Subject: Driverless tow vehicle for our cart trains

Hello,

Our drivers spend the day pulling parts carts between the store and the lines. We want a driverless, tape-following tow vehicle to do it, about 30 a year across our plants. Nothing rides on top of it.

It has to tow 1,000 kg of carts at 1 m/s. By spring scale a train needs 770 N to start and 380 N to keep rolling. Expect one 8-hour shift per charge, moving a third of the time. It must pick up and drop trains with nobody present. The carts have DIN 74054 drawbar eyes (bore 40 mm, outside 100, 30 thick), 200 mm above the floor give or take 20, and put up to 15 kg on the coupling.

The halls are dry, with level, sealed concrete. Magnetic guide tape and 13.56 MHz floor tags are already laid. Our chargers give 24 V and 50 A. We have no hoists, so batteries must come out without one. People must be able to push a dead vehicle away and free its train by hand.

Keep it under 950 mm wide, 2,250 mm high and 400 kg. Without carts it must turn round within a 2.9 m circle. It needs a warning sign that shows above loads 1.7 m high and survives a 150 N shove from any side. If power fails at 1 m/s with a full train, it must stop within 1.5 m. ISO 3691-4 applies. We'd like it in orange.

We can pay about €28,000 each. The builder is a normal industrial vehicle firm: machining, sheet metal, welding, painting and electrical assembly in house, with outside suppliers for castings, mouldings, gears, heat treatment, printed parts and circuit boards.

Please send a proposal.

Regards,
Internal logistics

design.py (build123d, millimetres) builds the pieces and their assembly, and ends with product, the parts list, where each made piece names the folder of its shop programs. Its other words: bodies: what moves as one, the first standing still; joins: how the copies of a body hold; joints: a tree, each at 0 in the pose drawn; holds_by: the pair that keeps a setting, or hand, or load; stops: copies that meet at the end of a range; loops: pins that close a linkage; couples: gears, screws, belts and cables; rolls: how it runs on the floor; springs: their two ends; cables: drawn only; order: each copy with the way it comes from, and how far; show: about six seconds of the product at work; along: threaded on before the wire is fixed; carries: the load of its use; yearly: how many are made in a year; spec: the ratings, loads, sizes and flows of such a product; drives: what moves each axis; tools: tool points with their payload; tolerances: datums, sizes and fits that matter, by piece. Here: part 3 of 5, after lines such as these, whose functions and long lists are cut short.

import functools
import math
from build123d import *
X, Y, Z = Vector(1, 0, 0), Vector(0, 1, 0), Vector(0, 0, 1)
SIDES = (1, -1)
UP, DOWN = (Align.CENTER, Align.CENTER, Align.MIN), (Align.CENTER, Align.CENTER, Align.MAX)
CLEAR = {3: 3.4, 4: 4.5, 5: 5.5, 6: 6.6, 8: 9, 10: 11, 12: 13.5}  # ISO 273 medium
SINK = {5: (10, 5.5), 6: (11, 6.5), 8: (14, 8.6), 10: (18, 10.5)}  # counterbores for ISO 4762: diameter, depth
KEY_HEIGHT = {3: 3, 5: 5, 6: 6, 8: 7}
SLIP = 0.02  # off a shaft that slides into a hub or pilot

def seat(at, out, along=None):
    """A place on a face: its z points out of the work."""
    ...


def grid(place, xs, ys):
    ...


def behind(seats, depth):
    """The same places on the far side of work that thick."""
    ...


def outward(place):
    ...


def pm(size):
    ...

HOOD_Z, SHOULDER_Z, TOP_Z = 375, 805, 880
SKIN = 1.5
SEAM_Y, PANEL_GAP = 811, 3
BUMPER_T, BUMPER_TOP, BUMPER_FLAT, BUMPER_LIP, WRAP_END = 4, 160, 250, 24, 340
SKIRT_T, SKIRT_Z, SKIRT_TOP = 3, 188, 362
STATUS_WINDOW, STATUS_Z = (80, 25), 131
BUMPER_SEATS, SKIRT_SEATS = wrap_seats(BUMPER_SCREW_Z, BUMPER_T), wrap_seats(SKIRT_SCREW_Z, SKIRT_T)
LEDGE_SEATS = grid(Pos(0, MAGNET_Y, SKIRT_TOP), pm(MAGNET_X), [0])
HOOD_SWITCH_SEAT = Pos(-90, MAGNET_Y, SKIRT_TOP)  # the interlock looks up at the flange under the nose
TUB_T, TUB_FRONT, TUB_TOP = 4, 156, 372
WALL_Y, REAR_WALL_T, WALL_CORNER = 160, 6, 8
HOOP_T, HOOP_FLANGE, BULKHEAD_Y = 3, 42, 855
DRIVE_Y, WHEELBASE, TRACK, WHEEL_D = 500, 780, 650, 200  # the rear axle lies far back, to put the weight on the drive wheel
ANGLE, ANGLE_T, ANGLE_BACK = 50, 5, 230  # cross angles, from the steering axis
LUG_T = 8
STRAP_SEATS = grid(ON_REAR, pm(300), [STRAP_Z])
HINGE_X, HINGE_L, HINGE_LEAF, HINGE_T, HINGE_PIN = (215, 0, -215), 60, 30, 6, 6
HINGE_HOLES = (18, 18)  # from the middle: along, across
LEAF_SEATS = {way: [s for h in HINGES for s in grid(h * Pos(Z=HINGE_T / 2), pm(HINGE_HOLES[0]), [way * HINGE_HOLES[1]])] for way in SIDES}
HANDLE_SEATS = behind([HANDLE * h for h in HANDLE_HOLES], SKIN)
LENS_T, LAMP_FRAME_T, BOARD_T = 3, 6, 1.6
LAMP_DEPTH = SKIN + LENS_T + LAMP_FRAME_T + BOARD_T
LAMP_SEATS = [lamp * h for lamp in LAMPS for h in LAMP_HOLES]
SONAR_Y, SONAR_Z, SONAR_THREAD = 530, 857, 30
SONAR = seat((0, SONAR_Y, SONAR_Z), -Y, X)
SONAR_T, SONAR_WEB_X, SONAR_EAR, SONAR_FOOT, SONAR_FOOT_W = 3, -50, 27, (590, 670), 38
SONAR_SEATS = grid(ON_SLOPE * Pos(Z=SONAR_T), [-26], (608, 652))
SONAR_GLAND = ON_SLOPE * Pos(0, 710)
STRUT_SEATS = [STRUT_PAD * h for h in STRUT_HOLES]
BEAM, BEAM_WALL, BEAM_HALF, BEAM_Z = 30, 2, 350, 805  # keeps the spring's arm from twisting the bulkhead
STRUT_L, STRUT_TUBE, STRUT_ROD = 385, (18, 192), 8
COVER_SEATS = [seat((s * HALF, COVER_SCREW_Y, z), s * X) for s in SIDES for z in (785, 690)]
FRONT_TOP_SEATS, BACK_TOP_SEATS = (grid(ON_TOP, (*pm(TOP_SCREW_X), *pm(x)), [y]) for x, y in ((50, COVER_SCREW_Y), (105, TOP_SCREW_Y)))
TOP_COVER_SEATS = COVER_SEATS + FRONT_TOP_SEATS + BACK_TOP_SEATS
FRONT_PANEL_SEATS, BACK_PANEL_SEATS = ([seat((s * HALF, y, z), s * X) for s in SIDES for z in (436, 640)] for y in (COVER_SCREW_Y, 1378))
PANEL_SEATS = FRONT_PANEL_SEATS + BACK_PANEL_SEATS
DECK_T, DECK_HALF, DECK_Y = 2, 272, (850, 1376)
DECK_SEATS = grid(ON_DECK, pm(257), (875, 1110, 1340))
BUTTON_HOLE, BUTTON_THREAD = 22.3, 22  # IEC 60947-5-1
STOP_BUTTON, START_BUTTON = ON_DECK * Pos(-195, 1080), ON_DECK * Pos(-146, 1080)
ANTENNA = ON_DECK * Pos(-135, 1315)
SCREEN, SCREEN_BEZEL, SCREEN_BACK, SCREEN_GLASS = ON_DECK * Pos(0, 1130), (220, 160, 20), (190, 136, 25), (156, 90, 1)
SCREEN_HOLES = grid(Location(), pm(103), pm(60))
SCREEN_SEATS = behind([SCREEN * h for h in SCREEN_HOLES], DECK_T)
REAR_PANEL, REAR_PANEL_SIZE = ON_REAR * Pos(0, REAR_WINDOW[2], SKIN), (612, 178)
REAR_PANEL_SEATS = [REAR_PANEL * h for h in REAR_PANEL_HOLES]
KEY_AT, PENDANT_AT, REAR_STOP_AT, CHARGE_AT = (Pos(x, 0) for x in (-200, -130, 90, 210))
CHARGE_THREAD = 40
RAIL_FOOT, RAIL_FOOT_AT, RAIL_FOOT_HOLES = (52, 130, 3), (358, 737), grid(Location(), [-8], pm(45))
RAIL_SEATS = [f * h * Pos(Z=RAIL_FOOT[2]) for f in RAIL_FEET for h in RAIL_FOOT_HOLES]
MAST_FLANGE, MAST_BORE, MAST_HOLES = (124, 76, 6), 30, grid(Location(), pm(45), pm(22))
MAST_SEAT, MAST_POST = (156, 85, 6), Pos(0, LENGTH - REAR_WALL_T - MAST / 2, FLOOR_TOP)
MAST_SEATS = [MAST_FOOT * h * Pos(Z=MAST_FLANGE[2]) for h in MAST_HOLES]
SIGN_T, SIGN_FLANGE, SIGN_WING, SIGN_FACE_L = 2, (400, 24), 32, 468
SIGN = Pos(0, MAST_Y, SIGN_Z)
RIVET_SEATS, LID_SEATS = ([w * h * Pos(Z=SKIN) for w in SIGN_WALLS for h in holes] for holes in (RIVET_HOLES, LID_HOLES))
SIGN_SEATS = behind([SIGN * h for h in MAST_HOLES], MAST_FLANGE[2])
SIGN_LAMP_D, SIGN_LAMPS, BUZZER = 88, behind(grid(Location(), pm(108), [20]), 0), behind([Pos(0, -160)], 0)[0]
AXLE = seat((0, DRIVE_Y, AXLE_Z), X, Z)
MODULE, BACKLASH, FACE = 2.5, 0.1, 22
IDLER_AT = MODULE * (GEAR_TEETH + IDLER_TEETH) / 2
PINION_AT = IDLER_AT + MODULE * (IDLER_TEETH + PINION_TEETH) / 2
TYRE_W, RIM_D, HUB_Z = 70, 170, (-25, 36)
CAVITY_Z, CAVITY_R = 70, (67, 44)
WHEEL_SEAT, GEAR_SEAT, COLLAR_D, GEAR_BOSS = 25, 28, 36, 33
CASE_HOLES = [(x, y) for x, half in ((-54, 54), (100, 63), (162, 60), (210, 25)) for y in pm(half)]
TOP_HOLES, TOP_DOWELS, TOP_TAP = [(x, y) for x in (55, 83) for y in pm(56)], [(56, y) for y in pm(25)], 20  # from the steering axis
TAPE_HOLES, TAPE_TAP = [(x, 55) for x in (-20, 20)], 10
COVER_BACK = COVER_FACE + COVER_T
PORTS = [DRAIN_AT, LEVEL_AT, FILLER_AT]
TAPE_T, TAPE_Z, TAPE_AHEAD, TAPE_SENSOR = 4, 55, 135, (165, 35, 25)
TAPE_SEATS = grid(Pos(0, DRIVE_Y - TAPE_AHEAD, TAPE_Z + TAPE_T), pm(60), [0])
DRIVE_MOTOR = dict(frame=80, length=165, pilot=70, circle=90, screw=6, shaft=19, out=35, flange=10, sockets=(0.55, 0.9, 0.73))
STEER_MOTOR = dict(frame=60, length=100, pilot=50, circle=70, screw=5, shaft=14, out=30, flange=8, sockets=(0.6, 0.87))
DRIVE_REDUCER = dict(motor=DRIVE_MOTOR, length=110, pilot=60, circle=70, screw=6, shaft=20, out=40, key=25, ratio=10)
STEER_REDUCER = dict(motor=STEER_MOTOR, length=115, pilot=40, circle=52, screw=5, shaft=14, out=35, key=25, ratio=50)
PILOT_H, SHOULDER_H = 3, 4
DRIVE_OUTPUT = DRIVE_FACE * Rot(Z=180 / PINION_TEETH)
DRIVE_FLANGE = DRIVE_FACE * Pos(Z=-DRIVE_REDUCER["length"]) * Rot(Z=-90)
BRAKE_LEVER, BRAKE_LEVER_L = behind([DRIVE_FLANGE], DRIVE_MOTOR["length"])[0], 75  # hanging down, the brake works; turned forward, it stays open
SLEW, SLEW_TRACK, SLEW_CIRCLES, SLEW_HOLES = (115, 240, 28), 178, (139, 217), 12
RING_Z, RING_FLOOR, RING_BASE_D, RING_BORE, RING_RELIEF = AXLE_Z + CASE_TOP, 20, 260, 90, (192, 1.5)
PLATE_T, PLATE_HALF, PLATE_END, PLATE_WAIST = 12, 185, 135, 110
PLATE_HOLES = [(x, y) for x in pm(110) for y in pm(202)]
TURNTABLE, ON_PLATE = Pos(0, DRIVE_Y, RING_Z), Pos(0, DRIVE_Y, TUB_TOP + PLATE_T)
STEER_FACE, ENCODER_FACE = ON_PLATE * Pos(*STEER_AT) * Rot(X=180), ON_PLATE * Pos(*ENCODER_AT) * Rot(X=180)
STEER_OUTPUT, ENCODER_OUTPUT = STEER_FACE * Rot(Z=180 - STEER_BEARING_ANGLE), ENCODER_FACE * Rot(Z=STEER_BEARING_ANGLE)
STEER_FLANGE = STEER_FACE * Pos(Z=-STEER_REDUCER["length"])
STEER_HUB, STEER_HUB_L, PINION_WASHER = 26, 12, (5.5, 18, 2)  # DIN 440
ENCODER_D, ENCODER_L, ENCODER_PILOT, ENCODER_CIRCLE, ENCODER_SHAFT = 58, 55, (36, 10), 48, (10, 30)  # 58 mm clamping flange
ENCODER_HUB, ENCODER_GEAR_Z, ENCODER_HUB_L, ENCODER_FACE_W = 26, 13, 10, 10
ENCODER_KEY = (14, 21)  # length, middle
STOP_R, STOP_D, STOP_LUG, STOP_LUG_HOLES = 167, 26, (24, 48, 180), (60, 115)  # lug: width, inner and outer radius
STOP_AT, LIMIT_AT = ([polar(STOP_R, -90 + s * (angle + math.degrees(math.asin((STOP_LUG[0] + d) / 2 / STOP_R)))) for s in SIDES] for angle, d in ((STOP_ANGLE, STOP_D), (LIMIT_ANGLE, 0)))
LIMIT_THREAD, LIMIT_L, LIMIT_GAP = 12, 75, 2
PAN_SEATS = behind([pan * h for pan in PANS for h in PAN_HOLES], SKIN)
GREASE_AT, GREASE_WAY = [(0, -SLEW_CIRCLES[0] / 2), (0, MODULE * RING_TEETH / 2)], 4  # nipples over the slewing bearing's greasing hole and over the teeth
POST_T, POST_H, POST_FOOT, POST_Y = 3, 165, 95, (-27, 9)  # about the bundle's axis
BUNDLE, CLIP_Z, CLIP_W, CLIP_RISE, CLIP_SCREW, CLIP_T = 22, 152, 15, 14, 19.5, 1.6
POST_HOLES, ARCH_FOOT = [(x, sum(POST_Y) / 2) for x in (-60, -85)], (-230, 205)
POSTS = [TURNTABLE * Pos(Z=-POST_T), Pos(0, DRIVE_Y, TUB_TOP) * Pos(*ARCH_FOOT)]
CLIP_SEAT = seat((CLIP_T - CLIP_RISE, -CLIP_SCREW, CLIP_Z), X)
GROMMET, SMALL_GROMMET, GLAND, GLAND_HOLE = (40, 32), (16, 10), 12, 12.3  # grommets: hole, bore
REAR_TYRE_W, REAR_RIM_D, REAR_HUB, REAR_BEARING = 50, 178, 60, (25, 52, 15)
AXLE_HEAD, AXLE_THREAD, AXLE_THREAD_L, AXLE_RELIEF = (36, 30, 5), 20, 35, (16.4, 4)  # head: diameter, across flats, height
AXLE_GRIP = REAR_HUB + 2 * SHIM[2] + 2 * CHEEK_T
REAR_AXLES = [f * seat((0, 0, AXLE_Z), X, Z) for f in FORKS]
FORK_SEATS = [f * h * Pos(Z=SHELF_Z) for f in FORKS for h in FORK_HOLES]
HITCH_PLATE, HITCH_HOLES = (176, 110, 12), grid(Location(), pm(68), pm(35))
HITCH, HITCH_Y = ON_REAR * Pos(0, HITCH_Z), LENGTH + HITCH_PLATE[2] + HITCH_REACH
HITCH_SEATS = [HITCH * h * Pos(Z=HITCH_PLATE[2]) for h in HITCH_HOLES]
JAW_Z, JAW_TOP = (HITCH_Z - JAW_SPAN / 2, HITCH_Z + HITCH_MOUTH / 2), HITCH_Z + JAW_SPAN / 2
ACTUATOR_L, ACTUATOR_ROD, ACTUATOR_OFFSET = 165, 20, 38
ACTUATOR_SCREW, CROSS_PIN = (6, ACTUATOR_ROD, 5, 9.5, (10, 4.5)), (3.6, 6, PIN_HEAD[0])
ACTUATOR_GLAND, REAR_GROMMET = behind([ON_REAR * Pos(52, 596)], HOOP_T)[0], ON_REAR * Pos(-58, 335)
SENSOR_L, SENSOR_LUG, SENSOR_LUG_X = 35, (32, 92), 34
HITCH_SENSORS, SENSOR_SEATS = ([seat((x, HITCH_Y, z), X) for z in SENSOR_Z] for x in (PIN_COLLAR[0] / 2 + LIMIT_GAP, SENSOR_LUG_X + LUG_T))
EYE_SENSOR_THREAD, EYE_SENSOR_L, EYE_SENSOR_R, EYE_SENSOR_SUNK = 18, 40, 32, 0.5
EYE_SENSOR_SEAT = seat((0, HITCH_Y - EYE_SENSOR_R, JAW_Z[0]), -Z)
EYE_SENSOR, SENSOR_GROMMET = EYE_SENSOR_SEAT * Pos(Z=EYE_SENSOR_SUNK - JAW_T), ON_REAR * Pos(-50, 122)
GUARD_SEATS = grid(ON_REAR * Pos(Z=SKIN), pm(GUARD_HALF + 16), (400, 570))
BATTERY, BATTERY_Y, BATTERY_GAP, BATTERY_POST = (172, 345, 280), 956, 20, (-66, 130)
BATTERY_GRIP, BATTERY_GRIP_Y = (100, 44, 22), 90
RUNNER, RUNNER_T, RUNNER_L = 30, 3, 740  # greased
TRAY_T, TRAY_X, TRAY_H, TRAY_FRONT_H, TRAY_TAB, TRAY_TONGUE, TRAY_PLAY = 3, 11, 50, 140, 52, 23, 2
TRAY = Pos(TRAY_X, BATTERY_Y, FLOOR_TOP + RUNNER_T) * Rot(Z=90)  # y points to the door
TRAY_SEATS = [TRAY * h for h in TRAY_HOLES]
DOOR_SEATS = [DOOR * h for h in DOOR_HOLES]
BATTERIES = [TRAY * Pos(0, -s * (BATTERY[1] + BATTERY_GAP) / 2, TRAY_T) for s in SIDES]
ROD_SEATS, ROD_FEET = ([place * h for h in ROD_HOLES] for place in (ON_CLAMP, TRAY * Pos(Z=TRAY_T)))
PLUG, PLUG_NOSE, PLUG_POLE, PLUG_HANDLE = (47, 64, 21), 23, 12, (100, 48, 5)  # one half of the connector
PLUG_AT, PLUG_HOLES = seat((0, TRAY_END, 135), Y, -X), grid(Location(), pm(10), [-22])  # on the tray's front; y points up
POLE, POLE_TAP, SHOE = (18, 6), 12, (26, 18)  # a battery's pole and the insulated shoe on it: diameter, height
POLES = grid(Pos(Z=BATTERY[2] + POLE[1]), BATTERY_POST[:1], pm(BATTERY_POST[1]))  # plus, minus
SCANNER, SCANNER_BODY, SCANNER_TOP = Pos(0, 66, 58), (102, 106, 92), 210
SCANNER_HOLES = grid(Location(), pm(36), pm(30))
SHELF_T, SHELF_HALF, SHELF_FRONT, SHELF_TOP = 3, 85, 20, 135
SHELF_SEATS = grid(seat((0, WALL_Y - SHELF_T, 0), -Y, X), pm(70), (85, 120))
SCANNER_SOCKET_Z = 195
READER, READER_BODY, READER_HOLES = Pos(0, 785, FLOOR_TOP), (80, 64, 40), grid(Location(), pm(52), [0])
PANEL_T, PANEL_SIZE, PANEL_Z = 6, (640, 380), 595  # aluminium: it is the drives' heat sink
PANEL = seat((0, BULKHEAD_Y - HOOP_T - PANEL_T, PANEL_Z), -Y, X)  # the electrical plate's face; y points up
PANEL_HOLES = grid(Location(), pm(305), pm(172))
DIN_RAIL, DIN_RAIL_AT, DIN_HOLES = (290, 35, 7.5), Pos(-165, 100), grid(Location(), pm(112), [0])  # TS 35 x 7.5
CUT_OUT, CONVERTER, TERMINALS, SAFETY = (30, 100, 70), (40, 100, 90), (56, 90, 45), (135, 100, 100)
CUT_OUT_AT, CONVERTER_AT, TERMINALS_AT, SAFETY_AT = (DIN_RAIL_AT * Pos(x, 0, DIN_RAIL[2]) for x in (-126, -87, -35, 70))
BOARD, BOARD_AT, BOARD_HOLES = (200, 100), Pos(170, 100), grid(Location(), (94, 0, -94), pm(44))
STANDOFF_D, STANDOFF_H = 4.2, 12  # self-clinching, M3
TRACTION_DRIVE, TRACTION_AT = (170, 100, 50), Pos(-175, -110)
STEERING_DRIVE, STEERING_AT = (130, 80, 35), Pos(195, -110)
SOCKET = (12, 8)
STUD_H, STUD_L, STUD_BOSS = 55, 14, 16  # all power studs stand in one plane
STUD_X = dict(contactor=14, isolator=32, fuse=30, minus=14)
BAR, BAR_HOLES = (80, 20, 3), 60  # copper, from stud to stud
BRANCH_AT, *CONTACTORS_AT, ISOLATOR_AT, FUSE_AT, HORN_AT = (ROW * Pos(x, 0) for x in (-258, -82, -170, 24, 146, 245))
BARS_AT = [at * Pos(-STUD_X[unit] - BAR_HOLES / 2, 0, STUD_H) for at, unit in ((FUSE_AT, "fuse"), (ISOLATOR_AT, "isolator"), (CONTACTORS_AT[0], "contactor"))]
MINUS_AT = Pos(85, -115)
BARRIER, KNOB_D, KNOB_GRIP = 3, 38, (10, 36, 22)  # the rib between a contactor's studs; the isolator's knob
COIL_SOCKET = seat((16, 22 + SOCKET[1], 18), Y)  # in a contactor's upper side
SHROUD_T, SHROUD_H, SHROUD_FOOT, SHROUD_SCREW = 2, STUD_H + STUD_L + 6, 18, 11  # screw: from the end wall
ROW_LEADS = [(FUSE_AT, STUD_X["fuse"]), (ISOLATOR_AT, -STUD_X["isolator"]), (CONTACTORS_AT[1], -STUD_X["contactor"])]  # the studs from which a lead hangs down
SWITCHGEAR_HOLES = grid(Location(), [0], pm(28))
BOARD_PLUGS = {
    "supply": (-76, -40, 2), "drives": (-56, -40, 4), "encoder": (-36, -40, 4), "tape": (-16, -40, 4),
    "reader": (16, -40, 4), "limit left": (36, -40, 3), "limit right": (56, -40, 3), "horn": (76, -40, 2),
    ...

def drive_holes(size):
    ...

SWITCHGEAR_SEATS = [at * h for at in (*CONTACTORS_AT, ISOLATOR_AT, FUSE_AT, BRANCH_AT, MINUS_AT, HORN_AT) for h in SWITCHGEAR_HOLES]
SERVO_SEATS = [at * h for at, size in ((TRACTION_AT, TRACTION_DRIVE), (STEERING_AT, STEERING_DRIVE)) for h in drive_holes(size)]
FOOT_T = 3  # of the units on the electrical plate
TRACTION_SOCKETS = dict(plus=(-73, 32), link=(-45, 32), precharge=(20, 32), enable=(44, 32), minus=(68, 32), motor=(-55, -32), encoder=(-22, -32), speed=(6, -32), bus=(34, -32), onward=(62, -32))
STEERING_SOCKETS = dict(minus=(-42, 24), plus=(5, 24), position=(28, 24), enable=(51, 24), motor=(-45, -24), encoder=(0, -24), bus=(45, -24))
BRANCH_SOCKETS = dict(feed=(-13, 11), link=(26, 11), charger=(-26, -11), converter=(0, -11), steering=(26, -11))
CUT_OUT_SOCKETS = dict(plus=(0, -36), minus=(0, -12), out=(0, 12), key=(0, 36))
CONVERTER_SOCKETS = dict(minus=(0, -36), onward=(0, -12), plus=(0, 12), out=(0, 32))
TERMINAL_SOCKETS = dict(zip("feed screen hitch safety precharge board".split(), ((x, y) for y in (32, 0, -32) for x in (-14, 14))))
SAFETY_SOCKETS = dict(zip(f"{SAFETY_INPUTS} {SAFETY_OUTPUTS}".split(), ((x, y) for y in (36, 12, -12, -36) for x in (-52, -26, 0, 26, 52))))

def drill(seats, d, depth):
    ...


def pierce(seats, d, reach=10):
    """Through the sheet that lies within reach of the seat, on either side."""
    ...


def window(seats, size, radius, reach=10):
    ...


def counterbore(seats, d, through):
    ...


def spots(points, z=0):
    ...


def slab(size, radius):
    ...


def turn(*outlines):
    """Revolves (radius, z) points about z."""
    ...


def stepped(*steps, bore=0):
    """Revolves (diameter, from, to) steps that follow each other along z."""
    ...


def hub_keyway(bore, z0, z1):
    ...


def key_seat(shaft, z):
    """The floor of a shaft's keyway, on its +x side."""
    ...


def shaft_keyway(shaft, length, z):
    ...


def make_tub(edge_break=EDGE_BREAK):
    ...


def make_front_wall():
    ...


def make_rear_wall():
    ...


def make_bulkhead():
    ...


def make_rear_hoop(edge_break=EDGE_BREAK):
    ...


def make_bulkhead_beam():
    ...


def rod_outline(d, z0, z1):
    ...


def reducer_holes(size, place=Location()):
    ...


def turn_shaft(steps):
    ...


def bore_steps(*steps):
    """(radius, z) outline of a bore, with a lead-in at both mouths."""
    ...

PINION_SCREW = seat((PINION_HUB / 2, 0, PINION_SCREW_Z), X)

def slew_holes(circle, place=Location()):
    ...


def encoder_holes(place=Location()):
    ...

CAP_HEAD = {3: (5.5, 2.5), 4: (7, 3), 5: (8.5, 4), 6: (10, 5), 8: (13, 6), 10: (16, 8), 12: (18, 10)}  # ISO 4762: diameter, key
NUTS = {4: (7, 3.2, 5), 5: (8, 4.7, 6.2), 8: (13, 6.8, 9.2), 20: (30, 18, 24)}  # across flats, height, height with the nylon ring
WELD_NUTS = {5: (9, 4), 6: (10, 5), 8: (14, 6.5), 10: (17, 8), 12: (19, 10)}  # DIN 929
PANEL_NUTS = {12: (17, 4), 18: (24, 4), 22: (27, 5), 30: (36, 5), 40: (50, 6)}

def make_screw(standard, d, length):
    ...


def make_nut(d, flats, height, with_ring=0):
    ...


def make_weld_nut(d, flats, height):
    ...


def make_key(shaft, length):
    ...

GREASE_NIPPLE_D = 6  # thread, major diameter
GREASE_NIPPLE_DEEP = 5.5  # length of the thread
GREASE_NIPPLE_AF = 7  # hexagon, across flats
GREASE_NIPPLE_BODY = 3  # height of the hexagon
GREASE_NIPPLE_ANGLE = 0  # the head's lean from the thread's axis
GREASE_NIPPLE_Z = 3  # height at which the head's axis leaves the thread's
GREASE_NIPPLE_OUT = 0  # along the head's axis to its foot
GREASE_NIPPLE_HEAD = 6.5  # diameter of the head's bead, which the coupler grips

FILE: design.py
def make_grease_nipple_nipple():
    lean = math.radians(GREASE_NIPPLE_ANGLE)
    along = (math.sin(lean), 0, math.cos(lean))
    with BuildPart() as nipple:
        Cylinder(GREASE_NIPPLE_D / 2, GREASE_NIPPLE_DEEP, align=(Align.CENTER, Align.CENTER, Align.MAX))
        chamfer(nipple.edges().group_by(Axis.Z)[0], 0.6)
        with BuildSketch():
            RegularPolygon(GREASE_NIPPLE_AF / 2, 6, major_radius=False, rotation=30)  # a flat faces +x
        extrude(amount=GREASE_NIPPLE_BODY)
        with BuildSketch(Plane(origin=(0, 0, GREASE_NIPPLE_Z), x_dir=(along[2], 0, -along[0]), z_dir=(0, -1, 0))):  # half the head
            f = GREASE_NIPPLE_OUT
            Polygon((0, 0), (3, 0), (3, f), (2.45, f + 1.4), (2.45, f + 2.8), (GREASE_NIPPLE_HEAD / 2, f + 3.8), (GREASE_NIPPLE_HEAD / 2, f + 4.9), (1.6, f + 7.5), (0, f + 7.5), align=None)
        revolve(axis=Axis((0, 0, GREASE_NIPPLE_Z), along))
        with Locations(Plane(origin=(0, 0, GREASE_NIPPLE_Z), x_dir=(along[2], 0, -along[0]), z_dir=along).offset(GREASE_NIPPLE_OUT + 7.5)):
            Cylinder(1, 1, mode=Mode.SUBTRACT)
            with Locations((0, 0, -0.9)):
                Sphere(0.9)  # the ball that closes it
        with Locations((0, 0, -GREASE_NIPPLE_DEEP)):
            Cylinder(1.25, GREASE_NIPPLE_DEEP + GREASE_NIPPLE_Z, align=(Align.CENTER, Align.CENTER, Align.MIN), mode=Mode.SUBTRACT)
    return nipple.part


def make_cable_clip():
    with BuildPart() as clip:
        with BuildSketch():
            Circle(CLIP_RISE)
            with Locations((-CLIP_RISE, 0)):
                Rectangle(CLIP_T, CLIP_SCREW + 7, align=(Align.MIN, Align.MAX))
            Circle(BUNDLE / 2, mode=Mode.SUBTRACT)
        extrude(amount=CLIP_W / 2, both=True)
        drill([Pos(Z=-CLIP_Z) * CLIP_SEAT], CLEAR[5], CLIP_T)
    return clip.part


# ================================================================ bought mechanical units
def hinge_leaf(way, knuckles, reliefs):
    """Knuckles and reliefs are (middle, length) along the pin."""
    on_pin = lambda x: seat((x, 0, HINGE_T), X)
    with BuildPart() as leaf:
        with BuildSketch() as plan:
            with Locations((0, way * (HINGE_LEAF + PANEL_GAP / 2) / 2)):
                Rectangle(HINGE_L, HINGE_LEAF - PANEL_GAP / 2)
            fillet(plan.vertices().group_by(Axis.Y)[0 if way < 0 else -1], 5)
        extrude(amount=HINGE_T)
        for x, length in reliefs:
            pierce([on_pin(x)], 2 * HINGE_T + 0.6, reach=length / 2)
        for x, length in knuckles:
            with Locations(on_pin(x)):
                Cylinder(HINGE_T - 0.1, length)
        with Locations(on_pin(0)):
            Cylinder(HINGE_PIN / 2 + 0.03 * (way < 0), HINGE_L, mode=Mode.SUBTRACT if way < 0 else Mode.ADD)
        holes = grid(Pos(Z=HINGE_T), pm(HINGE_HOLES[0]), [way * HINGE_HOLES[1]])
        drill(holes, CLEAR[5], HINGE_T)
        drill(holes, 10.5, HINGE_T / 2)
    return leaf.part


def make_fixed_leaf():
    return hinge_leaf(1, [(x, HINGE_L / 4) for x in pm(3 * HINGE_L / 8)], [(0, HINGE_L / 2)])


def make_moving_leaf():
    return hinge_leaf(-1, [(0, HINGE_L / 2 - 0.4)], [(x, HINGE_L / 4 + 0.4) for x in pm(3 * HINGE_L / 8)])


def strut_eye(z, way):
    with Locations(seat((0, 0, z), X)):
        Cylinder(8, 10)
    with Locations((0, 0, z + way * 10)):
        Box(10, 12, 20)
    pierce([seat((0, 0, z), X)], 8.1)


def make_strut_tube():
    d, end = STRUT_TUBE[0], 20 + STRUT_TUBE[1]
    with BuildPart() as tube:
        turn_shaft([(d, 20, end)])
        drill([Pos(Z=end)], STRUT_ROD + 0.2, 20)
        drill([Pos(Z=end - 12)], d - 3, STRUT_TUBE[1] - 18)
        strut_eye(0, 1)
    return tube.part


def make_strut_rod():
    """Its eye is the origin; the piston meets the tube's guide when the hood is fully open."""
    piston = 20 + STRUT_TUBE[1] - 12 - STRUT_L
    with BuildPart() as rod:
        stepped((STRUT_TUBE[0] - 3.2, piston - 6, piston), (STRUT_ROD, piston, -19))
        strut_eye(0, -1)
    return rod.part


def make_tyre(width, rim):
    with BuildPart() as tyre:
        stepped((WHEEL_D, -width / 2, width / 2), bore=rim)
        fillet(tyre.edges().filter_by(GeomType.CIRCLE).group_by(SortBy.RADIUS)[-1], 4)
    return tyre.part


def wheel_centre(width, rim, hub, hub_z, web):
    half = lambda s, z: [(hub / 2, z), (hub / 2, s * web / 2), (rim / 2 - 7, s * web / 2), (rim / 2 - 7, s * width / 2), (rim / 2, s * width / 2)]
    turn([(0, hub_z[0])], half(-1, hub_z[0]), half(1, hub_z[1])[::-1], [(0, hub_z[1])])


def make_drive_hub():
    with BuildPart() as hub:
        wheel_centre(TYRE_W, RIM_D, 56, HUB_Z, 12)
        pierce([Location()], WHEEL_SEAT, reach=TYRE_W)
        hub_keyway(WHEEL_SEAT, *HUB_Z)
    return hub.part


def make_rear_centre():
    with BuildPart() as centre:
        wheel_centre(REAR_TYRE_W, REAR_RIM_D, 62, pm(0.5 - REAR_HUB / 2), 7)
        pierce([Location()], REAR_BEARING[1] - 4, reach=REAR_HUB)
        drill([Pos(Z=REAR_HUB / 2), *behind([Location()], REAR_HUB / 2)], REAR_BEARING[1], REAR_BEARING[2] + 0.5)
    return centre.part


def make_rear_bearings():
    (bore, outside, width), end = REAR_BEARING, REAR_HUB / 2
    half = [(bore + 5, -end, 0.5 - end), (outside, 0.5 - end, 0.5 + width - end)]
    with BuildPart() as bearings:  # both, with the spacer tube between their inner rings
        stepped(*half, (bore + 5, *pm(half[1][2])), *((d, -z1, -z0) for d, z0, z1 in half[::-1]), bore=bore)
    return bearings.part


def slew_track(gap):
    r, middle = SLEW_TRACK / 2 + gap, SLEW[2] / 2
    return [(r, 0), (r, middle - 8), (r + 8, middle), (r, middle + 8), (r, SLEW[2])]


def make_slew_outer_ring():
    with BuildPart() as ring:
        turn(slew_track(0.02), rod_outline(SLEW[1], 0, SLEW[2])[::-1])
        counterbore(slew_holes(SLEW_CIRCLES[1], Pos(Z=SLEW[2])), 8, SLEW[2])
    return ring.part


def make_slew_inner_ring():
    with BuildPart() as ring:
        turn(slew_track(-0.02), bore_steps((SLEW[0], 0, SLEW[2]))[::-1])
        drill(slew_holes(SLEW_CIRCLES[0], Pos(Z=SLEW[2])), 8, SLEW[2])
        drill(spots(GREASE_AT[:1], SLEW[2]), GREASE_WAY, SLEW[2] / 2 + GREASE_WAY)  # its greasing hole, on to the rollers
        drill([seat((*GREASE_AT[0], SLEW[2] / 2), Y)], GREASE_WAY - 1, SLEW[2] + GREASE_WAY)
    return ring.part


def motor_sockets(size):
    """Power, encoder and, where there is one, brake."""
    return [seat((size["frame"] / 2 + SOCKET[1], 0, -size["length"] * f), X) for f in size["sockets"]]


def sockets(seats, d=SOCKET[0]):
    with Locations(*seats):
        Cylinder(d / 2, SOCKET[1] + 1, align=DOWN)


def make_motor_case(size):
    frame, length, foot = size["frame"], size["length"], size["flange"]
    notch = size["circle"] / math.sqrt(8) - CAP_HEAD[size["screw"]][0] / 2 - 1.5
    with BuildPart() as case:
        with BuildSketch():
            RectangleRounded(frame, frame, 4)
        extrude(amount=-length)
        with BuildSketch(Plane.XY.offset(-foot)):
            with PolarLocations((notch + frame / 4) * math.sqrt(2), 4, 45, rotate=False):
                RectangleRounded(frame / 2, frame / 2, 5)
        extrude(amount=-length, mode=Mode.SUBTRACT)
        with BuildSketch(Plane.XY.offset(-2 * foot)):  # cooling grooves
            with PolarLocations(frame / 2, 4):
                with GridLocations(0, frame / 9, 1, 4):
                    Rectangle(3, 3)
        extrude(amount=2 * foot - length * 0.45, mode=Mode.SUBTRACT)
        Cylinder((size["pilot"] - SLIP) / 2, PILOT_H, align=UP)
        sockets(motor_sockets(size), frame / 4)
        drill([Pos(Z=PILOT_H)], size["shaft"] + 0.1, length - 10)
        drill([Pos(Z=-15)], frame / 2 + 1, length * 0.45)
        pierce(reducer_holes(size), CLEAR[size["screw"]], reach=foot)
    return case.part


def make_motor_rotor(size):
    end = -15 - size["length"] * 0.45
    with BuildPart() as rotor:
        stepped((size["shaft"], 15 - size["length"], end + 0.1), (size["frame"] / 2, end + 0.1, -15.1), (size["shaft"], -15.1, size["out"]))
        add(key_seat(size["shaft"], size["out"] - 12) * make_key(size["shaft"], 20))
    return rotor.part


def make_brake_lever():
    with BuildPart() as lever:
        turn_shaft([(28, 0, 12)])
        with BuildSketch(Plane.XY.offset(5)):
            with Locations((0, BRAKE_LEVER_L / 2)):
                SlotCenterToCenter(BRAKE_LEVER_L, 16, rotation=90)
        extrude(amount=6)
        with Locations((0, BRAKE_LEVER_L, 11)):
            Cylinder(10, 20, align=UP)
        fillet(lever.edges().group_by(Axis.Z)[-1], 4)
    return lever.part


def make_reducer_housing(size):
    motor, length = size["motor"], size["length"]
    frame, adapter = motor["frame"], motor["out"] + 2
    with BuildPart() as housing:
        stepped((frame - 2, adapter - length, -30), (frame, -30, 0), (size["pilot"] - SLIP, 0, PILOT_H))
        with BuildSketch(Plane.XY.offset(-length)):
            RectangleRounded(frame, frame, 4)
        extrude(amount=adapter)
        back = behind([Location()], length)
        drill(back, size["shaft"] + 5.1, length + PILOT_H)
        drill(back, motor["shaft"] + 17, adapter + 4.1)
        drill(back, motor["pilot"], PILOT_H + 1)
        drill([Pos(Z=-24.9)], 0.7 * frame + 1, 30.2)
        drill(reducer_holes(size), size["screw"], 2 * size["screw"])
        drill(reducer_holes(motor, back[0]), motor["screw"], 2.5 * motor["screw"])
    return housing.part


def reducer_key(size):
    return key_seat(size["shaft"], (SHOULDER_H + size["out"]) / 2)


def make_reducer_output(size):
    with BuildPart() as output:
        stepped((0.7 * size["motor"]["frame"], -45, -25), (size["shaft"] + 5, -25, SHOULDER_H), (size["shaft"], SHOULDER_H, size["out"]))
        shaft_keyway(size["shaft"], size["key"], (SHOULDER_H + size["out"]) / 2)
        if size is STEER_REDUCER:
            drill([Pos(Z=size["out"])], 5, 13)
    return output.part


def make_reducer_input(size):
    motor, back = size["motor"], -size["length"]
    with BuildPart() as hub:  # the sun gear's shaft, with its keyed hub
        stepped((motor["shaft"] + 16, back + 6, back + motor["out"] + 6), (size["shaft"] + 5, back + motor["out"] + 6, -55), (size["shaft"] + 15, -55, -45.1))
        drill(behind([Location()], -back), motor["shaft"], motor["out"] + 1)
        hub_keyway(motor["shaft"], back, back + motor["out"] + 1)
    return hub.part


ENCODER_SOCKETS = [seat((x, 0, -ENCODER_L - SOCKET[1]), -Z) for x in pm(12)]


def make_encoder_body():
    with BuildPart() as body:
        stepped((ENCODER_D, -ENCODER_L, 0), (ENCODER_PILOT[0] - SLIP, 0, ENCODER_PILOT[1]))
        sockets(ENCODER_SOCKETS)
        drill([Pos(Z=ENCODER_PILOT[1])], ENCODER_SHAFT[0] + 0.1, 40)
        drill([Pos(Z=-19.9)], 30.5, 10.2)
        drill(encoder_holes(), 4, 10)
    return body.part


def make_encoder_shaft():
    d, end = ENCODER_SHAFT
    with BuildPart() as shaft:
        turn_shaft([(30, -30, -20), (d - SLIP, -20, end)])
        shaft_keyway(d, *ENCODER_KEY)
    return shaft.part


ACTUATOR_SOCKET = Pos(-ACTUATOR_OFFSET, 0, 14 - SOCKET[1]) * Rot(X=180)


def make_actuator_housing():
    with BuildPart() as housing:
        with BuildSketch(Plane.XY.offset(14)):
            with Locations((-ACTUATOR_OFFSET / 2, 0)):
                SlotCenterToCenter(ACTUATOR_OFFSET, 44)
        extrude(amount=30)
        fillet(housing.edges().filter_by(Plane.XY), 2.5)
        with Locations(seat((0, 0, 0), X)):
            Cylinder(10, ACTUATOR_ROD - 0.4)
        Box(ACTUATOR_ROD - 0.4, 20, 15, align=UP)
        stepped((33, 44, ACTUATOR_L - 32), (36, ACTUATOR_L - 32, ACTUATOR_L - 18))
        with Locations((-ACTUATOR_OFFSET, 0, 44)):
            Cylinder(17, 58, align=UP)
        sockets([ACTUATOR_SOCKET], 10)
        pierce([seat((0, 0, 0), X)], 6.1)
        drill([Pos(Z=ACTUATOR_L)], ACTUATOR_ROD + 0.2, ACTUATOR_L - 42)
    return housing.part


def make_actuator_rod():
    """Its eye is the origin."""
    with BuildPart() as rod:
        turn_shaft([(ACTUATOR_ROD, 42 - ACTUATOR_L, ACTUATOR_ROD / 2)])
        pierce([seat((0, 0, 0), X)], CROSS_PIN[1], reach=ACTUATOR_ROD)
    return rod.part


# ================================================================ bought electrics
STEM_L = 21


def stem(d=BUTTON_THREAD):
    Cylinder(d / 2, STEM_L, align=DOWN)


def make_button_body():
    with BuildPart() as body:
        turn_shaft([(29.5, 0, 11)])
        stem()
    return body.part


def make_mushroom():
    with BuildPart() as head:
        stepped((22, 11, 22), (40, 22, 39))
        fillet(head.edges().group_by(Axis.Z)[-1], 7)
    return head.part


def make_contact_block():
    with BuildPart() as block:
        with Locations((0, 0, -14)):
            Box(29.5, 29.5, 8, align=DOWN)
        with Locations(*((x, 0, -22) for x in pm(5))):
            Box(9.7, 38, 25, align=DOWN)
        drill([Location()], BUTTON_THREAD, STEM_L)
    return block.part


def make_key_switch():
    with BuildPart() as switch:
        turn_shaft([(29.5, 0, 11), (18, 11, 16)])
        stem()
        with Locations((0, 0, 16)):
            Box(2, 20, 24, align=UP)
    return switch.part


def make_panel_unit(d, height, edge, thread=BUTTON_THREAD):
    """A round lamp, buzzer, aerial or capped socket on a threaded stem."""
    with BuildPart() as unit:
        Cylinder(d / 2, height, align=UP)
        fillet(unit.edges().group_by(Axis.Z)[-1], edge)
        stem(thread)
    return unit.part


SCREEN_SOCKETS = behind(grid(Location(), (-40, 0, 40), [0]), SCREEN_BACK[2] + SOCKET[1])


def make_screen_case():
    with BuildPart() as case:
        slab(SCREEN_BEZEL, 8)
        chamfer(case.edges().group_by(Axis.Z)[-1], 3)
        Box(*SCREEN_BACK, align=DOWN)
        with Locations((0, 0, SCREEN_BEZEL[2])):
            Box(*SCREEN_GLASS, align=DOWN, mode=Mode.SUBTRACT)
        sockets(SCREEN_SOCKETS)
        drill(behind(SCREEN_HOLES, 0), 4, 10)
    return case.part


def make_screen_glass():
    with BuildPart() as glass:
        Box(*SCREEN_GLASS, align=DOWN)
    return glass.part


SONAR_HEAD, SONAR_FACE, SONAR_TAIL = (48, 45), 36, 78


def make_sonar_barrel():
    with BuildPart() as barrel:
        turn_shaft([(14, -SONAR_TAIL, -55), (SONAR_THREAD, -55, 0)])
    return barrel.part


def make_sonar_head():
    d, length = SONAR_HEAD
    with BuildPart() as head:
        turn_shaft([(d - 4, 0, length - 18), (d, length - 18, length)])
        drill([Pos(Z=length)], SONAR_FACE, 2)
    return head.part


def make_sonar_face():
    with BuildPart() as face:
        stepped((SONAR_FACE, SONAR_HEAD[1] - 2, SONAR_HEAD[1]))
    return face.part


SCANNER_SOCKET = seat((0, SCANNER_BODY[1] / 2 + SOCKET[1], SCANNER_SOCKET_Z - SCANNER.position.Z), Y)


def make_scanner_body():
    width, depth, height = SCANNER_BODY
    top = SCANNER_TOP - SCANNER.position.Z
    with BuildPart() as body:
        slab(SCANNER_BODY, 14)
        with Locations((0, depth / 2 - 4, 0)):
            Box(40, 8, top, align=UP)  # the spine that holds the cap
        with Locations((0, 0, top)):
            Cylinder(47, 12, align=DOWN)
        window([seat((0, -depth / 2, STATUS_Z - SCANNER.position.Z), -Y, X)], (64, 18), 4, reach=1)
        sockets([SCANNER_SOCKET])
        drill(behind(SCANNER_HOLES, 0), 5, 10)
    return body.part


def make_scanner_optics():
    with BuildPart() as optics:
        turn([(0, SCANNER_BODY[2]), (38, SCANNER_BODY[2]), (44, SCANNER_TOP - SCANNER.position.Z - 12), (0, SCANNER_TOP - SCANNER.position.Z - 12)])
    return optics.part


TAPE = Pos(0, DRIVE_Y - TAPE_AHEAD, TAPE_Z)
TAPE_SOCKET = seat((-70, TAPE_SENSOR[1] / 2 + SOCKET[1], -12), Y)


def make_tape_sensor():
    with BuildPart() as sensor:
        Box(*TAPE_SENSOR, align=DOWN)
        fillet(sensor.edges().filter_by(Axis.Z), 3)
        sockets([TAPE_SOCKET])
        drill([TAPE.inverse() * s * Pos(Z=-TAPE_T) for s in TAPE_SEATS], 4, 10)
    return sensor.part


READER_SOCKET = Pos(Z=READER_BODY[2] - 10 + SOCKET[1])


def make_tag_reader():
    with BuildPart() as reader:
        slab((READER_BODY[0] + 40, READER_BODY[1], FOOT_T), 5)
        with BuildSketch(Plane.XY.offset(-10)):
            RectangleRounded(*READER_BODY[:2], 5)
        extrude(amount=READER_BODY[2])
        sockets([READER_SOCKET])
        pierce(READER_HOLES, CLEAR[4])
    return reader.part


def make_proximity_switch(length, d=LIMIT_THREAD):
    with BuildPart() as switch:
        turn_shaft([(d, 0, length)])
    return switch.part


def make_battery():
    width, length, height = BATTERY
    with BuildPart() as battery:
        slab((width - 4, length, height - 25), 6)
        fillet(battery.edges().group_by(Axis.Z)[0], 5)
        with BuildSketch(Plane.XY.offset(height - 25)):
            RectangleRounded(width, length, 6)
        extrude(amount=25)
        with Locations(*POLES):
            Cylinder(POLE[0] / 2, POLE[1], align=DOWN)
        drill(POLES, 8, POLE_TAP)
        with Locations(*grid(Pos(Z=height), [0], pm(BATTERY_GRIP_Y))):  # two handles lie folded in the lid
            Box(*BATTERY_GRIP, align=DOWN, mode=Mode.SUBTRACT)
            Box(BATTERY_GRIP[0], 14, 8, align=DOWN)
    return battery.part


def make_pole_shoe():
    """The cable's lug, its M8 screw and the cap over both."""
    with BuildPart() as shoe:
        stepped((SHOE[0], 1 - POLE[1], SHOE[1] - POLE[1]))
        fillet(shoe.edges().group_by(Axis.Z)[-1], 3)
        drill([Location()], POLE[0] + 1, POLE[1])
        Cylinder(4, 10, align=DOWN)
    return shoe.part


def plug_half(way):
    """Its nose laps the other half's."""
    width, length, height = PLUG
    with BuildSketch() as plan:
        with Locations((0, way * (length - PLUG_NOSE) / 2)):
            RectangleRounded(width, length, 2)
    extrude(plan.sketch, amount=height)
    with Locations((0, 0, height / 2 - way * height / 4)):
        Box(width, PLUG_NOSE, height / 2, mode=Mode.SUBTRACT)


def make_battery_plug():
    with BuildPart() as plug:
        plug_half(-1)
        pierce(PLUG_HOLES, CLEAR[4], reach=PLUG[2])
    return plug.part


def make_pull_plug():
    """The free half, on the vehicle's leads: a hand pulls it up and off."""
    width, height, t = PLUG_HANDLE
    with BuildPart() as plug:
        plug_half(1)
        with BuildSketch(Plane.XY.offset(PLUG[2])):
            with Locations((0, PLUG[1] - PLUG_NOSE / 2)):
                Rectangle(PLUG[0] - 10, PLUG[1])
            with Locations((0, PLUG[1] + height / 2)):
                RectangleRounded(width, height, 14)
                RectangleRounded(width - 18, height - 18, 6, mode=Mode.SUBTRACT)
        extrude(amount=t)
    return plug.part


def front_sockets(named, depth):
    return {name: Pos(x, y, depth + SOCKET[1]) for name, (x, y) in named.items()}


def make_servo_drive(size, named):
    width, height, depth = size
    with BuildPart() as drive:
        slab((width + 28, height, FOOT_T), 4)
        slab(size, 3)
        with Locations((0, 0, depth)):
            with GridLocations(8, 0, width // 8 - 2, 1):
                Box(4, height / 3, 12, mode=Mode.SUBTRACT)
        sockets(front_sockets(named, depth).values(), 18)
        pierce(drive_holes(size), CLEAR[4])
    return drive.part


def make_din_rail():
    length, width, height = DIN_RAIL
    half = [(13.5, 0), (13.5, height - 1), (width / 2, height - 1), (width / 2, height), (12.5, height), (12.5, 1)]
    with BuildPart() as rail:
        with BuildSketch(Plane.YZ):
            Polygon(*half, *((-y, z) for y, z in half[::-1]), align=None)
        extrude(amount=length / 2, both=True)
        pierce(DIN_HOLES, CLEAR[4])
    return rail.part


def make_rail_unit(size, named):
    edge = DIN_RAIL[1] / 2
    with BuildPart() as unit:
        slab(size, 2)
        with BuildSketch(Plane.YZ):  # its claws snap behind the rail's lips
            for s in SIDES:
                Polygon(*[(s * y, z) for y, z in ((edge + 0.1, 0), (edge + 0.1, -1.05), (edge - 0.6, -1.05), (edge + 0.4, -4), (edge + 1.6, -4), (edge + 1.6, 0))][::s], align=None)
        extrude(amount=size[0] / 2 - 4, both=True)
        sockets(front_sockets(named, size[2]).values())
    return unit.part


def studs(stud_x):
    """Their tips."""
    return grid(Pos(Z=STUD_H + STUD_L), pm(stud_x), [0])


def switchgear(size, stud_x=None):
    slab((size[0], 70, FOOT_T), 4)
    slab(size, 4)
    if stud_x:
        with Locations(*grid(Location(), pm(stud_x), [0])):
            Cylinder(STUD_BOSS / 2, STUD_H, align=UP)
            Cylinder(4, STUD_H + STUD_L, align=UP)
    pierce(SWITCHGEAR_HOLES, CLEAR[4])


def make_contactor():
    with BuildPart() as contactor:
        switchgear((50, 44, STUD_H - 8), STUD_X["contactor"])
        Box(BARRIER, 44, STUD_H + STUD_L, align=UP)
        sockets([COIL_SOCKET], 8)
    return contactor.part


def make_isolator():
    with BuildPart() as isolator:
        switchgear((84, 44, STUD_H - 8), STUD_X["isolator"])
        Cylinder(KNOB_D / 2, SHROUD_H + 3, align=UP)
        with Locations((0, 0, SHROUD_H + 3)):
            Box(*KNOB_GRIP, align=UP)
    return isolator.part


def make_fuse():
    with BuildPart() as fuse:
        switchgear((84, 36, STUD_H - 8), STUD_X["fuse"])
        Box(30, 22, STUD_H + 2, align=UP)
    return fuse.part


def make_branch_fuses():
    with BuildPart() as block:
        switchgear((76, 44, STUD_H - 8))
        sockets(front_sockets(BRANCH_SOCKETS, STUD_H - 8).values())
    return block.part


def make_minus_post():
    with BuildPart() as post:
        switchgear((52, 36, STUD_H - 8), STUD_X["minus"])
    return post.part


HORN_SOCKET = Pos(Z=45 + SOCKET[1])


def make_horn():
    with BuildPart() as horn:
        slab((44, 70, FOOT_T), 4)
        turn_shaft([(44, 0, 45)])
        sockets([HORN_SOCKET], 8)
        pierce(SWITCHGEAR_HOLES, CLEAR[4])
    return horn.part


# ================================================================ where the screws and nuts go
CAP, BUTTON, SET = "ISO4762", "ISO7380", "ISO4026"
SIGN_LAMP_H, BUZZER_SIZE, AERIAL, PENDANT, CHARGE_SOCKET = 14, (44, 16), (34, 26), (30, 22), (56, 30)
STANDOFFS = [PANEL * BOARD_AT * h * Pos(Z=-PANEL_T) for h in BOARD_HOLES]
ON_BOARD = PANEL * BOARD_AT * Pos(Z=STANDOFF_H - PANEL_T + BOARD_T)
ON_IDLER = AXLE * Pos(IDLER_AT, 0)
WHEEL_END = behind([AXLE], -HUB_Z[0])[0]
ENCODER_KEY_SEAT = ENCODER_OUTPUT * key_seat(ENCODER_SHAFT[0], ENCODER_KEY[1])
PINION_END = STEER_OUTPUT * Pos(Z=SHOULDER_H + STEER_HUB_L + FACE)
LIMITS = [TURNTABLE * s for s in spots(LIMIT_AT, LIMIT_GAP)]
OVER_LIMITS = [ON_PLATE * s for s in spots(LIMIT_AT)]
PLATE_SEATS = [ON_PLATE * s for s in spots(PLATE_HOLES)]
REAR_UNITS = [REAR_PANEL * at for at in (KEY_AT, PENDANT_AT, REAR_STOP_AT)]
SIGN_UNITS = [SIGN * at for at in (*SIGN_LAMPS, BUZZER)]
GLANDS = [(SONAR_GLAND, SKIN), (ACTUATOR_GLAND, HOOP_T), (SIGN * Pos(Z=SIGN_T), SIGN_T)]  # seat, wall
AXLE_ENDS = behind(REAR_AXLES, AXLE_GRIP / 2)
AXLE_WASHER = (21, 37, 3)
JAWS = [Pos(0, HITCH_Y, z) for z in JAW_Z]
ROD_TOP = 12  # over the clamp
HOOD_SWITCH = behind([HOOD_SWITCH_SEAT], SKIRT_TOP + LIMIT_GAP - HOOD_Z)[0]
PORT_SEATS = [AXLE * s for s in spots(PORTS, COVER_BACK)]
BAR_STUDS = [s for at in BARS_AT for s in grid(at * Pos(Z=BAR[2]), pm(BAR_HOLES / 2), [0])]
LUG_STUDS = [at * Pos(x, 0, STUD_H) for at, x in ((FUSE_AT, STUD_X["fuse"]), (CONTACTORS_AT[1], -STUD_X["contactor"]), *((MINUS_AT, x) for x in pm(STUD_X["minus"])))]


def motor_screws(size, place):
    return behind(reducer_holes(size, place), size["flange"])


# name: (standard, thread, length, seats). Those of the drive unit, the forks, the hitch and the mast are set with medium threadlocker.
SCREWS = {
    "Bumper screw": (BUTTON, 8, 16, BUMPER_SEATS),
    "Skirt screw": (BUTTON, 8, 16, SKIRT_SEATS),
    "Cover screw": (BUTTON, 5, 10, TOP_COVER_SEATS),
    "Panel screw": (BUTTON, 5, 10, PANEL_SEATS),
    "Rear panel screw": (BUTTON, 5, 10, REAR_PANEL_SEATS),
    "Deck screw": (BUTTON, 5, 8, DECK_SEATS),
    "Guard screw": (BUTTON, 5, 10, GUARD_SEATS),
    "Strut plate screw": (BUTTON, 5, 10, STRUT_SEATS),
    "Sonar screw": (BUTTON, 5, 12, SONAR_SEATS),
    "Frame hinge screw": (BUTTON, 5, 12, LEAF_SEATS[1]),
    "Hood hinge screw": (BUTTON, 5, 12, LEAF_SEATS[-1]),
    "Handle screw": (BUTTON, 3, 6, HANDLE_SEATS),
    "Front lamp screw": (BUTTON, 4, 20, LAMP_SEATS[:8]),
    "Rear lamp screw": (BUTTON, 4, 20, LAMP_SEATS[8:]),
    "Screen screw": (BUTTON, 4, 10, SCREEN_SEATS),
    "Rail screw": (BUTTON, 6, 12, RAIL_SEATS),
    "Mast screw": (CAP, 8, 20, MAST_SEATS),
    "Sign screw": (BUTTON, 8, 20, SIGN_SEATS),
    "Lid screw": (BUTTON, 4, 6, [SIGN * s for s in LID_SEATS]),
    "Strap screw": (BUTTON, 6, 12, [s * Pos(Z=3) for s in STRAP_SEATS]),
    "Fork screw": (CAP, 12, 20, FORK_SEATS),
    "Hitch screw": (CAP, 12, 30, HITCH_SEATS),
    "Gear cover screw": (CAP, 6, 30, [AXLE * s for s in spots(CASE_HOLES, COVER_BACK - SINK[6][1])]),
    "Drive reducer screw": (CAP, 6, 20, reducer_holes(DRIVE_REDUCER, AXLE * Pos(PINION_AT, 0, CAVITY_Z - SINK[6][1]))),
    "Drive motor screw": (CAP, 6, 20, motor_screws(DRIVE_MOTOR, DRIVE_FLANGE)),
    "Pinion set screw": (SET, 5, 5, [DRIVE_OUTPUT * Pos(Z=SHOULDER_H) * PINION_SCREW * Pos(Z=-0.5)]),
    "Tape bracket screw": (CAP, 6, 12, [AXLE * s for s in spots(TAPE_HOLES, COVER_BACK + TAPE_T)]),

    "Tape sensor screw": (CAP, 4, 12, TAPE_SEATS),
    "Housing screw": (CAP, 10, 25, [TURNTABLE * s for s in spots(TOP_HOLES, RING_FLOOR - RING_RELIEF[1] - SINK[10][1])]),
    "Stop lug screw": (CAP, 8, 20, behind([TURNTABLE * Pos(0, -r) for r in STOP_LUG_HOLES], LUG_T)),
    "Outer slew screw": (CAP, 8, 35, slew_holes(SLEW_CIRCLES[1], TURNTABLE * Pos(Z=RING_FLOOR + SLEW[2] - SINK[8][1]))),
    "Inner slew screw": (CAP, 8, 35, slew_holes(SLEW_CIRCLES[0], ON_PLATE)),
    "Steering plate screw": (CAP, 10, 30, PLATE_SEATS),
    "Steering reducer screw": (BUTTON, 5, 20, reducer_holes(STEER_REDUCER, STEER_FACE * Pos(Z=PLATE_T))),
    "Steering motor screw": (CAP, 5, 16, motor_screws(STEER_MOTOR, STEER_FLANGE)),
    "Steering pinion screw": (CAP, 5, 16, [PINION_END * Pos(Z=PINION_WASHER[2])]),
    "Encoder screw": (BUTTON, 4, 20, encoder_holes(ENCODER_FACE * Pos(Z=PLATE_T))),
    "Encoder set screw": (SET, 4, 6, [ENCODER_OUTPUT * key_seat(ENCODER_SHAFT[0], ENCODER_GEAR_Z + ENCODER_HUB_L / 2) * Pos(Z=KEY_HEIGHT[3] + 6)]),
    "Gear guard screw": (BUTTON, 5, 10, PAN_SEATS),
    "Stop post screw": (CAP, 10, 30, [ON_PLATE * s for s in spots(STOP_AT)]),
    "Cable post screw": (CAP, 5, 12, behind([POSTS[0] * s for s in spots(POST_HOLES)], 0) + [POSTS[1] * s for s in spots(POST_HOLES, POST_T)]),
    "Clip screw": (BUTTON, 5, 12, [post * CLIP_SEAT for post in POSTS]),
    "Scanner screw": (BUTTON, 5, 10, behind([SCANNER * h for h in SCANNER_HOLES], SHELF_T)),
    "Shelf screw": (BUTTON, 6, 12, SHELF_SEATS),
    "Reader screw": (BUTTON, 4, 8, [READER * h * Pos(Z=FOOT_T) for h in READER_HOLES]),
    "Tray screw": (CAP, 6, 12, TRAY_SEATS),
    "Door screw": (BUTTON, 5, 10, DOOR_SEATS),
    "Plug screw": (CAP, 4, 25, [TRAY * PLUG_AT * h * Pos(Z=PLUG[2]) for h in PLUG_HOLES]),
    "Electrical plate screw": (BUTTON, 6, 16, [PANEL * h for h in PANEL_HOLES]),
    "Unit screw": (CAP, 4, 10, [PANEL * s * Pos(Z=FOOT_T) for s in SWITCHGEAR_SEATS + SERVO_SEATS]),
    "Top hat screw": (BUTTON, 4, 8, [PANEL * DIN_RAIL_AT * h * Pos(Z=1) for h in DIN_HOLES]),
    "Board screw": (BUTTON, 3, 6, [ON_BOARD * h for h in BOARD_HOLES]),
}
# name: (standard, thread, seats)
LOCK, PLAIN, WELD, THIN, GLAND_NUT = "ISO10511", "ISO4032", "weld nut DIN 929", "panel nut", "gland lock nut"
NUT_SEATS = {
    "Front lamp nut": (LOCK, 4, behind(LAMP_SEATS[:8], LAMP_DEPTH)),
    "Rear lamp nut": (LOCK, 4, behind(LAMP_SEATS[8:], LAMP_DEPTH)),
    "Hinge nut": (LOCK, 5, behind(LEAF_SEATS[-1], HINGE_T / 2 + SKIN)),
    "Sign nut": (LOCK, 8, behind(SIGN_SEATS, MAST_FLANGE[2] + SIGN_T)),
    "Clamp nut": (LOCK, 8, ROD_SEATS),
    "Rod nut": (PLAIN, 8, [s * Pos(Z=WELD_NUTS[8][1]) for s in ROD_FEET]),
    "Stud nut": (PLAIN, 8, [PANEL * s for s in BAR_STUDS + LUG_STUDS]),
    "Clip nut": (LOCK, 5, behind([post * CLIP_SEAT for post in POSTS], CLIP_T + POST_T)),
    "Axle nut": (LOCK, AXLE_THREAD, [s * Pos(Z=AXLE_WASHER[2]) for s in AXLE_ENDS]),
    "Wheel nut": (LOCK, AXLE_THREAD, [WHEEL_END * Pos(Z=AXLE_WASHER[2])]),
    "Sonar bracket nut": (LOCK, 5, behind(SONAR_SEATS, SONAR_T + SKIN)),
    "Magnet nut": (PLAIN, 5, LEDGE_SEATS),
    "Magnet lock nut": (LOCK, 5, behind(LEDGE_SEATS, SKIRT_T)),
    "Bulkhead weld nut": (WELD, 5, behind(COVER_SEATS + FRONT_PANEL_SEATS + FRONT_TOP_SEATS, SKIN + HOOP_T) + behind(LEAF_SEATS[1], HINGE_T / 2 + SKIN + HOOP_T)),
    "Plate weld nut": (WELD, 6, behind([PANEL * h for h in PANEL_HOLES], PANEL_T + HOOP_T)),
    "Hoop weld nut": (WELD, 5, behind(BACK_PANEL_SEATS + REAR_PANEL_SEATS + GUARD_SEATS + BACK_TOP_SEATS, SKIN + HOOP_T)),
    "Rail weld nut": (WELD, 6, behind(RAIL_SEATS, RAIL_FOOT[2] + HOOP_T)),
    "Shelf weld nut": (WELD, 6, behind(SHELF_SEATS, SHELF_T + TUB_T)),
    "Nose weld nut": (WELD, 8, behind(BUMPER_SEATS[:2], BUMPER_T + TUB_T) + behind(SKIRT_SEATS[:2], SKIRT_T + TUB_T)),
    "Tray weld nut": (WELD, 6, behind(TRAY_SEATS, TRAY_T + RUNNER_T)),
    "Rod weld nut": (WELD, 8, ROD_FEET),
    "Mast weld nut": (WELD, 8, behind(MAST_SEATS, MAST_FLANGE[2] + SKIN + MAST_SEAT[2])),
    "Angle weld nut": (WELD, 10, behind(PLATE_SEATS, PLATE_T + ANGLE_T)),
    "Hitch weld nut": (WELD, 12, behind(HITCH_SEATS, HITCH_PLATE[2] + REAR_WALL_T)),
    "Upper switch nut": (THIN, LIMIT_THREAD, OVER_LIMITS),
    "Lower switch nut": (THIN, LIMIT_THREAD, behind(OVER_LIMITS, PLATE_T)),
    "Hood switch nut": (THIN, LIMIT_THREAD, [HOOD_SWITCH_SEAT, *behind([HOOD_SWITCH_SEAT], SKIRT_T)]),
    "Hitch sensor nut": (THIN, LIMIT_THREAD, SENSOR_SEATS),
    "Eye sensor nut": (THIN, EYE_SENSOR_THREAD, [EYE_SENSOR_SEAT]),
    "Deck unit nut": (THIN, BUTTON_THREAD, behind([STOP_BUTTON, START_BUTTON, ANTENNA], DECK_T)),
    "Rear unit nut": (THIN, BUTTON_THREAD, behind(REAR_UNITS, SKIN)),
    "Sign unit nut": (THIN, BUTTON_THREAD, behind(SIGN_UNITS, SIGN_T)),
    "Gland nut": (GLAND_NUT, GLAND, [s for at, t in GLANDS for s in behind([at], t)]),
    "Sonar nut": (THIN, SONAR_THREAD, behind([SONAR], SONAR_T)),
    "Charge socket nut": (THIN, CHARGE_THREAD, behind([REAR_PANEL * CHARGE_AT], SKIN)),
}


def nut_size(standard, d):
    return {LOCK: NUTS.get(d), PLAIN: NUTS.get(d, ())[:2], WELD: WELD_NUTS.get(d)}.get(standard) or PANEL_NUTS[d]


def screws(name):
    *size, seats = SCREWS[name]
    return [s * make_screw(*size) for s in seats]


def nuts(name):
    standard, d, seats = NUT_SEATS[name]
    return copies((make_weld_nut if standard == WELD else make_nut)(d, *nut_size(standard, d)), seats)


def copies(piece, seats):
    return [s * piece for s in seats]


# ================================================================ cables
def socket_ports(at, named, depth):
    return {name: PANEL * at * s for name, s in front_sockets(named, depth).items()}


def stud_side(at, x, way, aside=0):
    """A lead leaves its stud along the plate; leads that share a stud lie side by side."""
    return PANEL * at * seat(Vector(x, 0, STUD_H) + way * math.sqrt((STUD_BOSS / 2) ** 2 - aside**2) + Z.cross(way) * aside, way)


def battery_post(k, pole, way):
    return seat((BATTERIES[k] * POLES[pole] * Pos(Z=5)).position + way * SHOE[0] / 2, way)


def plug_pole(side, way):
    return TRAY * PLUG_AT * seat(Vector(side * PLUG_POLE, 0, PLUG[2] / 2) + way * (PLUG[1] - PLUG_NOSE / 2), way)


def back_of(place, depth, x=0):
    return behind([place * Pos(x, 0)], depth)[0]


TRACTION = socket_ports(TRACTION_AT, TRACTION_SOCKETS, TRACTION_DRIVE[2])
STEERING = socket_ports(STEERING_AT, STEERING_SOCKETS, STEERING_DRIVE[2])
BRANCH = socket_ports(BRANCH_AT, BRANCH_SOCKETS, STUD_H - 8)
KEYED = socket_ports(CUT_OUT_AT, CUT_OUT_SOCKETS, CUT_OUT[2])
LOGIC = socket_ports(CONVERTER_AT, CONVERTER_SOCKETS, CONVERTER[2])
FUSED = socket_ports(TERMINALS_AT, TERMINAL_SOCKETS, TERMINALS[2])
SAFE = socket_ports(SAFETY_AT, SAFETY_SOCKETS, SAFETY[2])
PLUGS = {name: ON_BOARD * Pos(x, y) for name, (x, y, _) in BOARD_PLUGS.items()}
K1, K2 = CONTACTORS_AT
FUSE_IN, ISOLATOR_OUT, K2_OUT = (stud_side(at, x, -Y) for at, x in ROW_LEADS)
MINUS_TRACTION, MINUS_BATTERY = (stud_side(MINUS_AT, -STUD_X["minus"], -X, aside) for aside in (-5, 5))
MINUS_CHARGER, MINUS_STEERING, MINUS_LOGIC = (stud_side(MINUS_AT, STUD_X["minus"], X, aside) for aside in (-7, 0, 7))
DRIVE_POWER, DRIVE_ENCODER, DRIVE_BRAKE = (DRIVE_FLANGE * s for s in motor_sockets(DRIVE_MOTOR))
STEER_POWER, STEER_ENCODER = (STEER_FLANGE * s for s in motor_sockets(STEER_MOTOR))
SCREEN_POWER, SCREEN_DATA, SCREEN_AERIAL = (SCREEN * s for s in SCREEN_SOCKETS[::-1])
PIN_DOWN, PIN_UP = (s * Pos(Z=SENSOR_L) for s in HITCH_SENSORS)
EYE_IN = EYE_SENSOR * Pos(Z=EYE_SENSOR_L)
CHARGER = REAR_PANEL * CHARGE_AT
CONTACTS_DEPTH = 47


def corners(start, end, way):
    """way: a bare number leaves the socket by so much; x120 goes to that x, and x to the end's; x,z moves both; @hood names the body from there on."""
    body, points = "frame", [None]
    for step in way.split():
        if step[0] == "@":
            body = step[1:]
            continue
        points[0] = points[0] or (body, start.position)
        to = list(points[-1][1] + outward(start) * float(step) if step[0].isdigit() else points[-1][1])
        for word in step.split(",") if step[0].isalpha() else ():
            k = "xyz".index(word[0])
            to[k] = float(word[1:] or tuple(end.position)[k])
        points.append((body, Vector(to)))
    return [points[0] or (body, start.position), *points[1:], (body, end.position)]


def cable(d, colour, start, end, way=""):
    """Its corners are rounded to three and a half diameters."""
    points = corners(start, end, way)
    legs = [(b[1] - a[1]).normalized() for a, b in zip(points, points[1:])]
    through = [(*points[0], legs[0])]
    for (body, p), before, after in zip(points[1:], legs, legs[1:]):
        back = 3.5 * d * math.tan(math.radians(before.get_angle(after) / 2))
        through += [(body, p - before * back, before), (body, p + after * back, after)] if back > 0.1 else [(body, p, after)]
    through.append((*points[-1], legs[-1]))
    return {"d": d, "finish": f"{colour} rubber", "through": [[body, tuple(p), tuple(t)] for body, p, t in through]}


if __name__ == "__main__":
    assembly = Compound(children=[
        make_tub(),  # Tub-1
        make_front_wall(),  # Front wall-1
        make_rear_wall(),  # Rear wall-1
        make_bulkhead(),  # Bulkhead-1
        make_rear_hoop(),  # Rear hoop-1
        seat((0, BULKHEAD_Y + BEAM / 2, BEAM_Z), X, Y) * make_bulkhead_beam(),  # Bulkhead beam-1
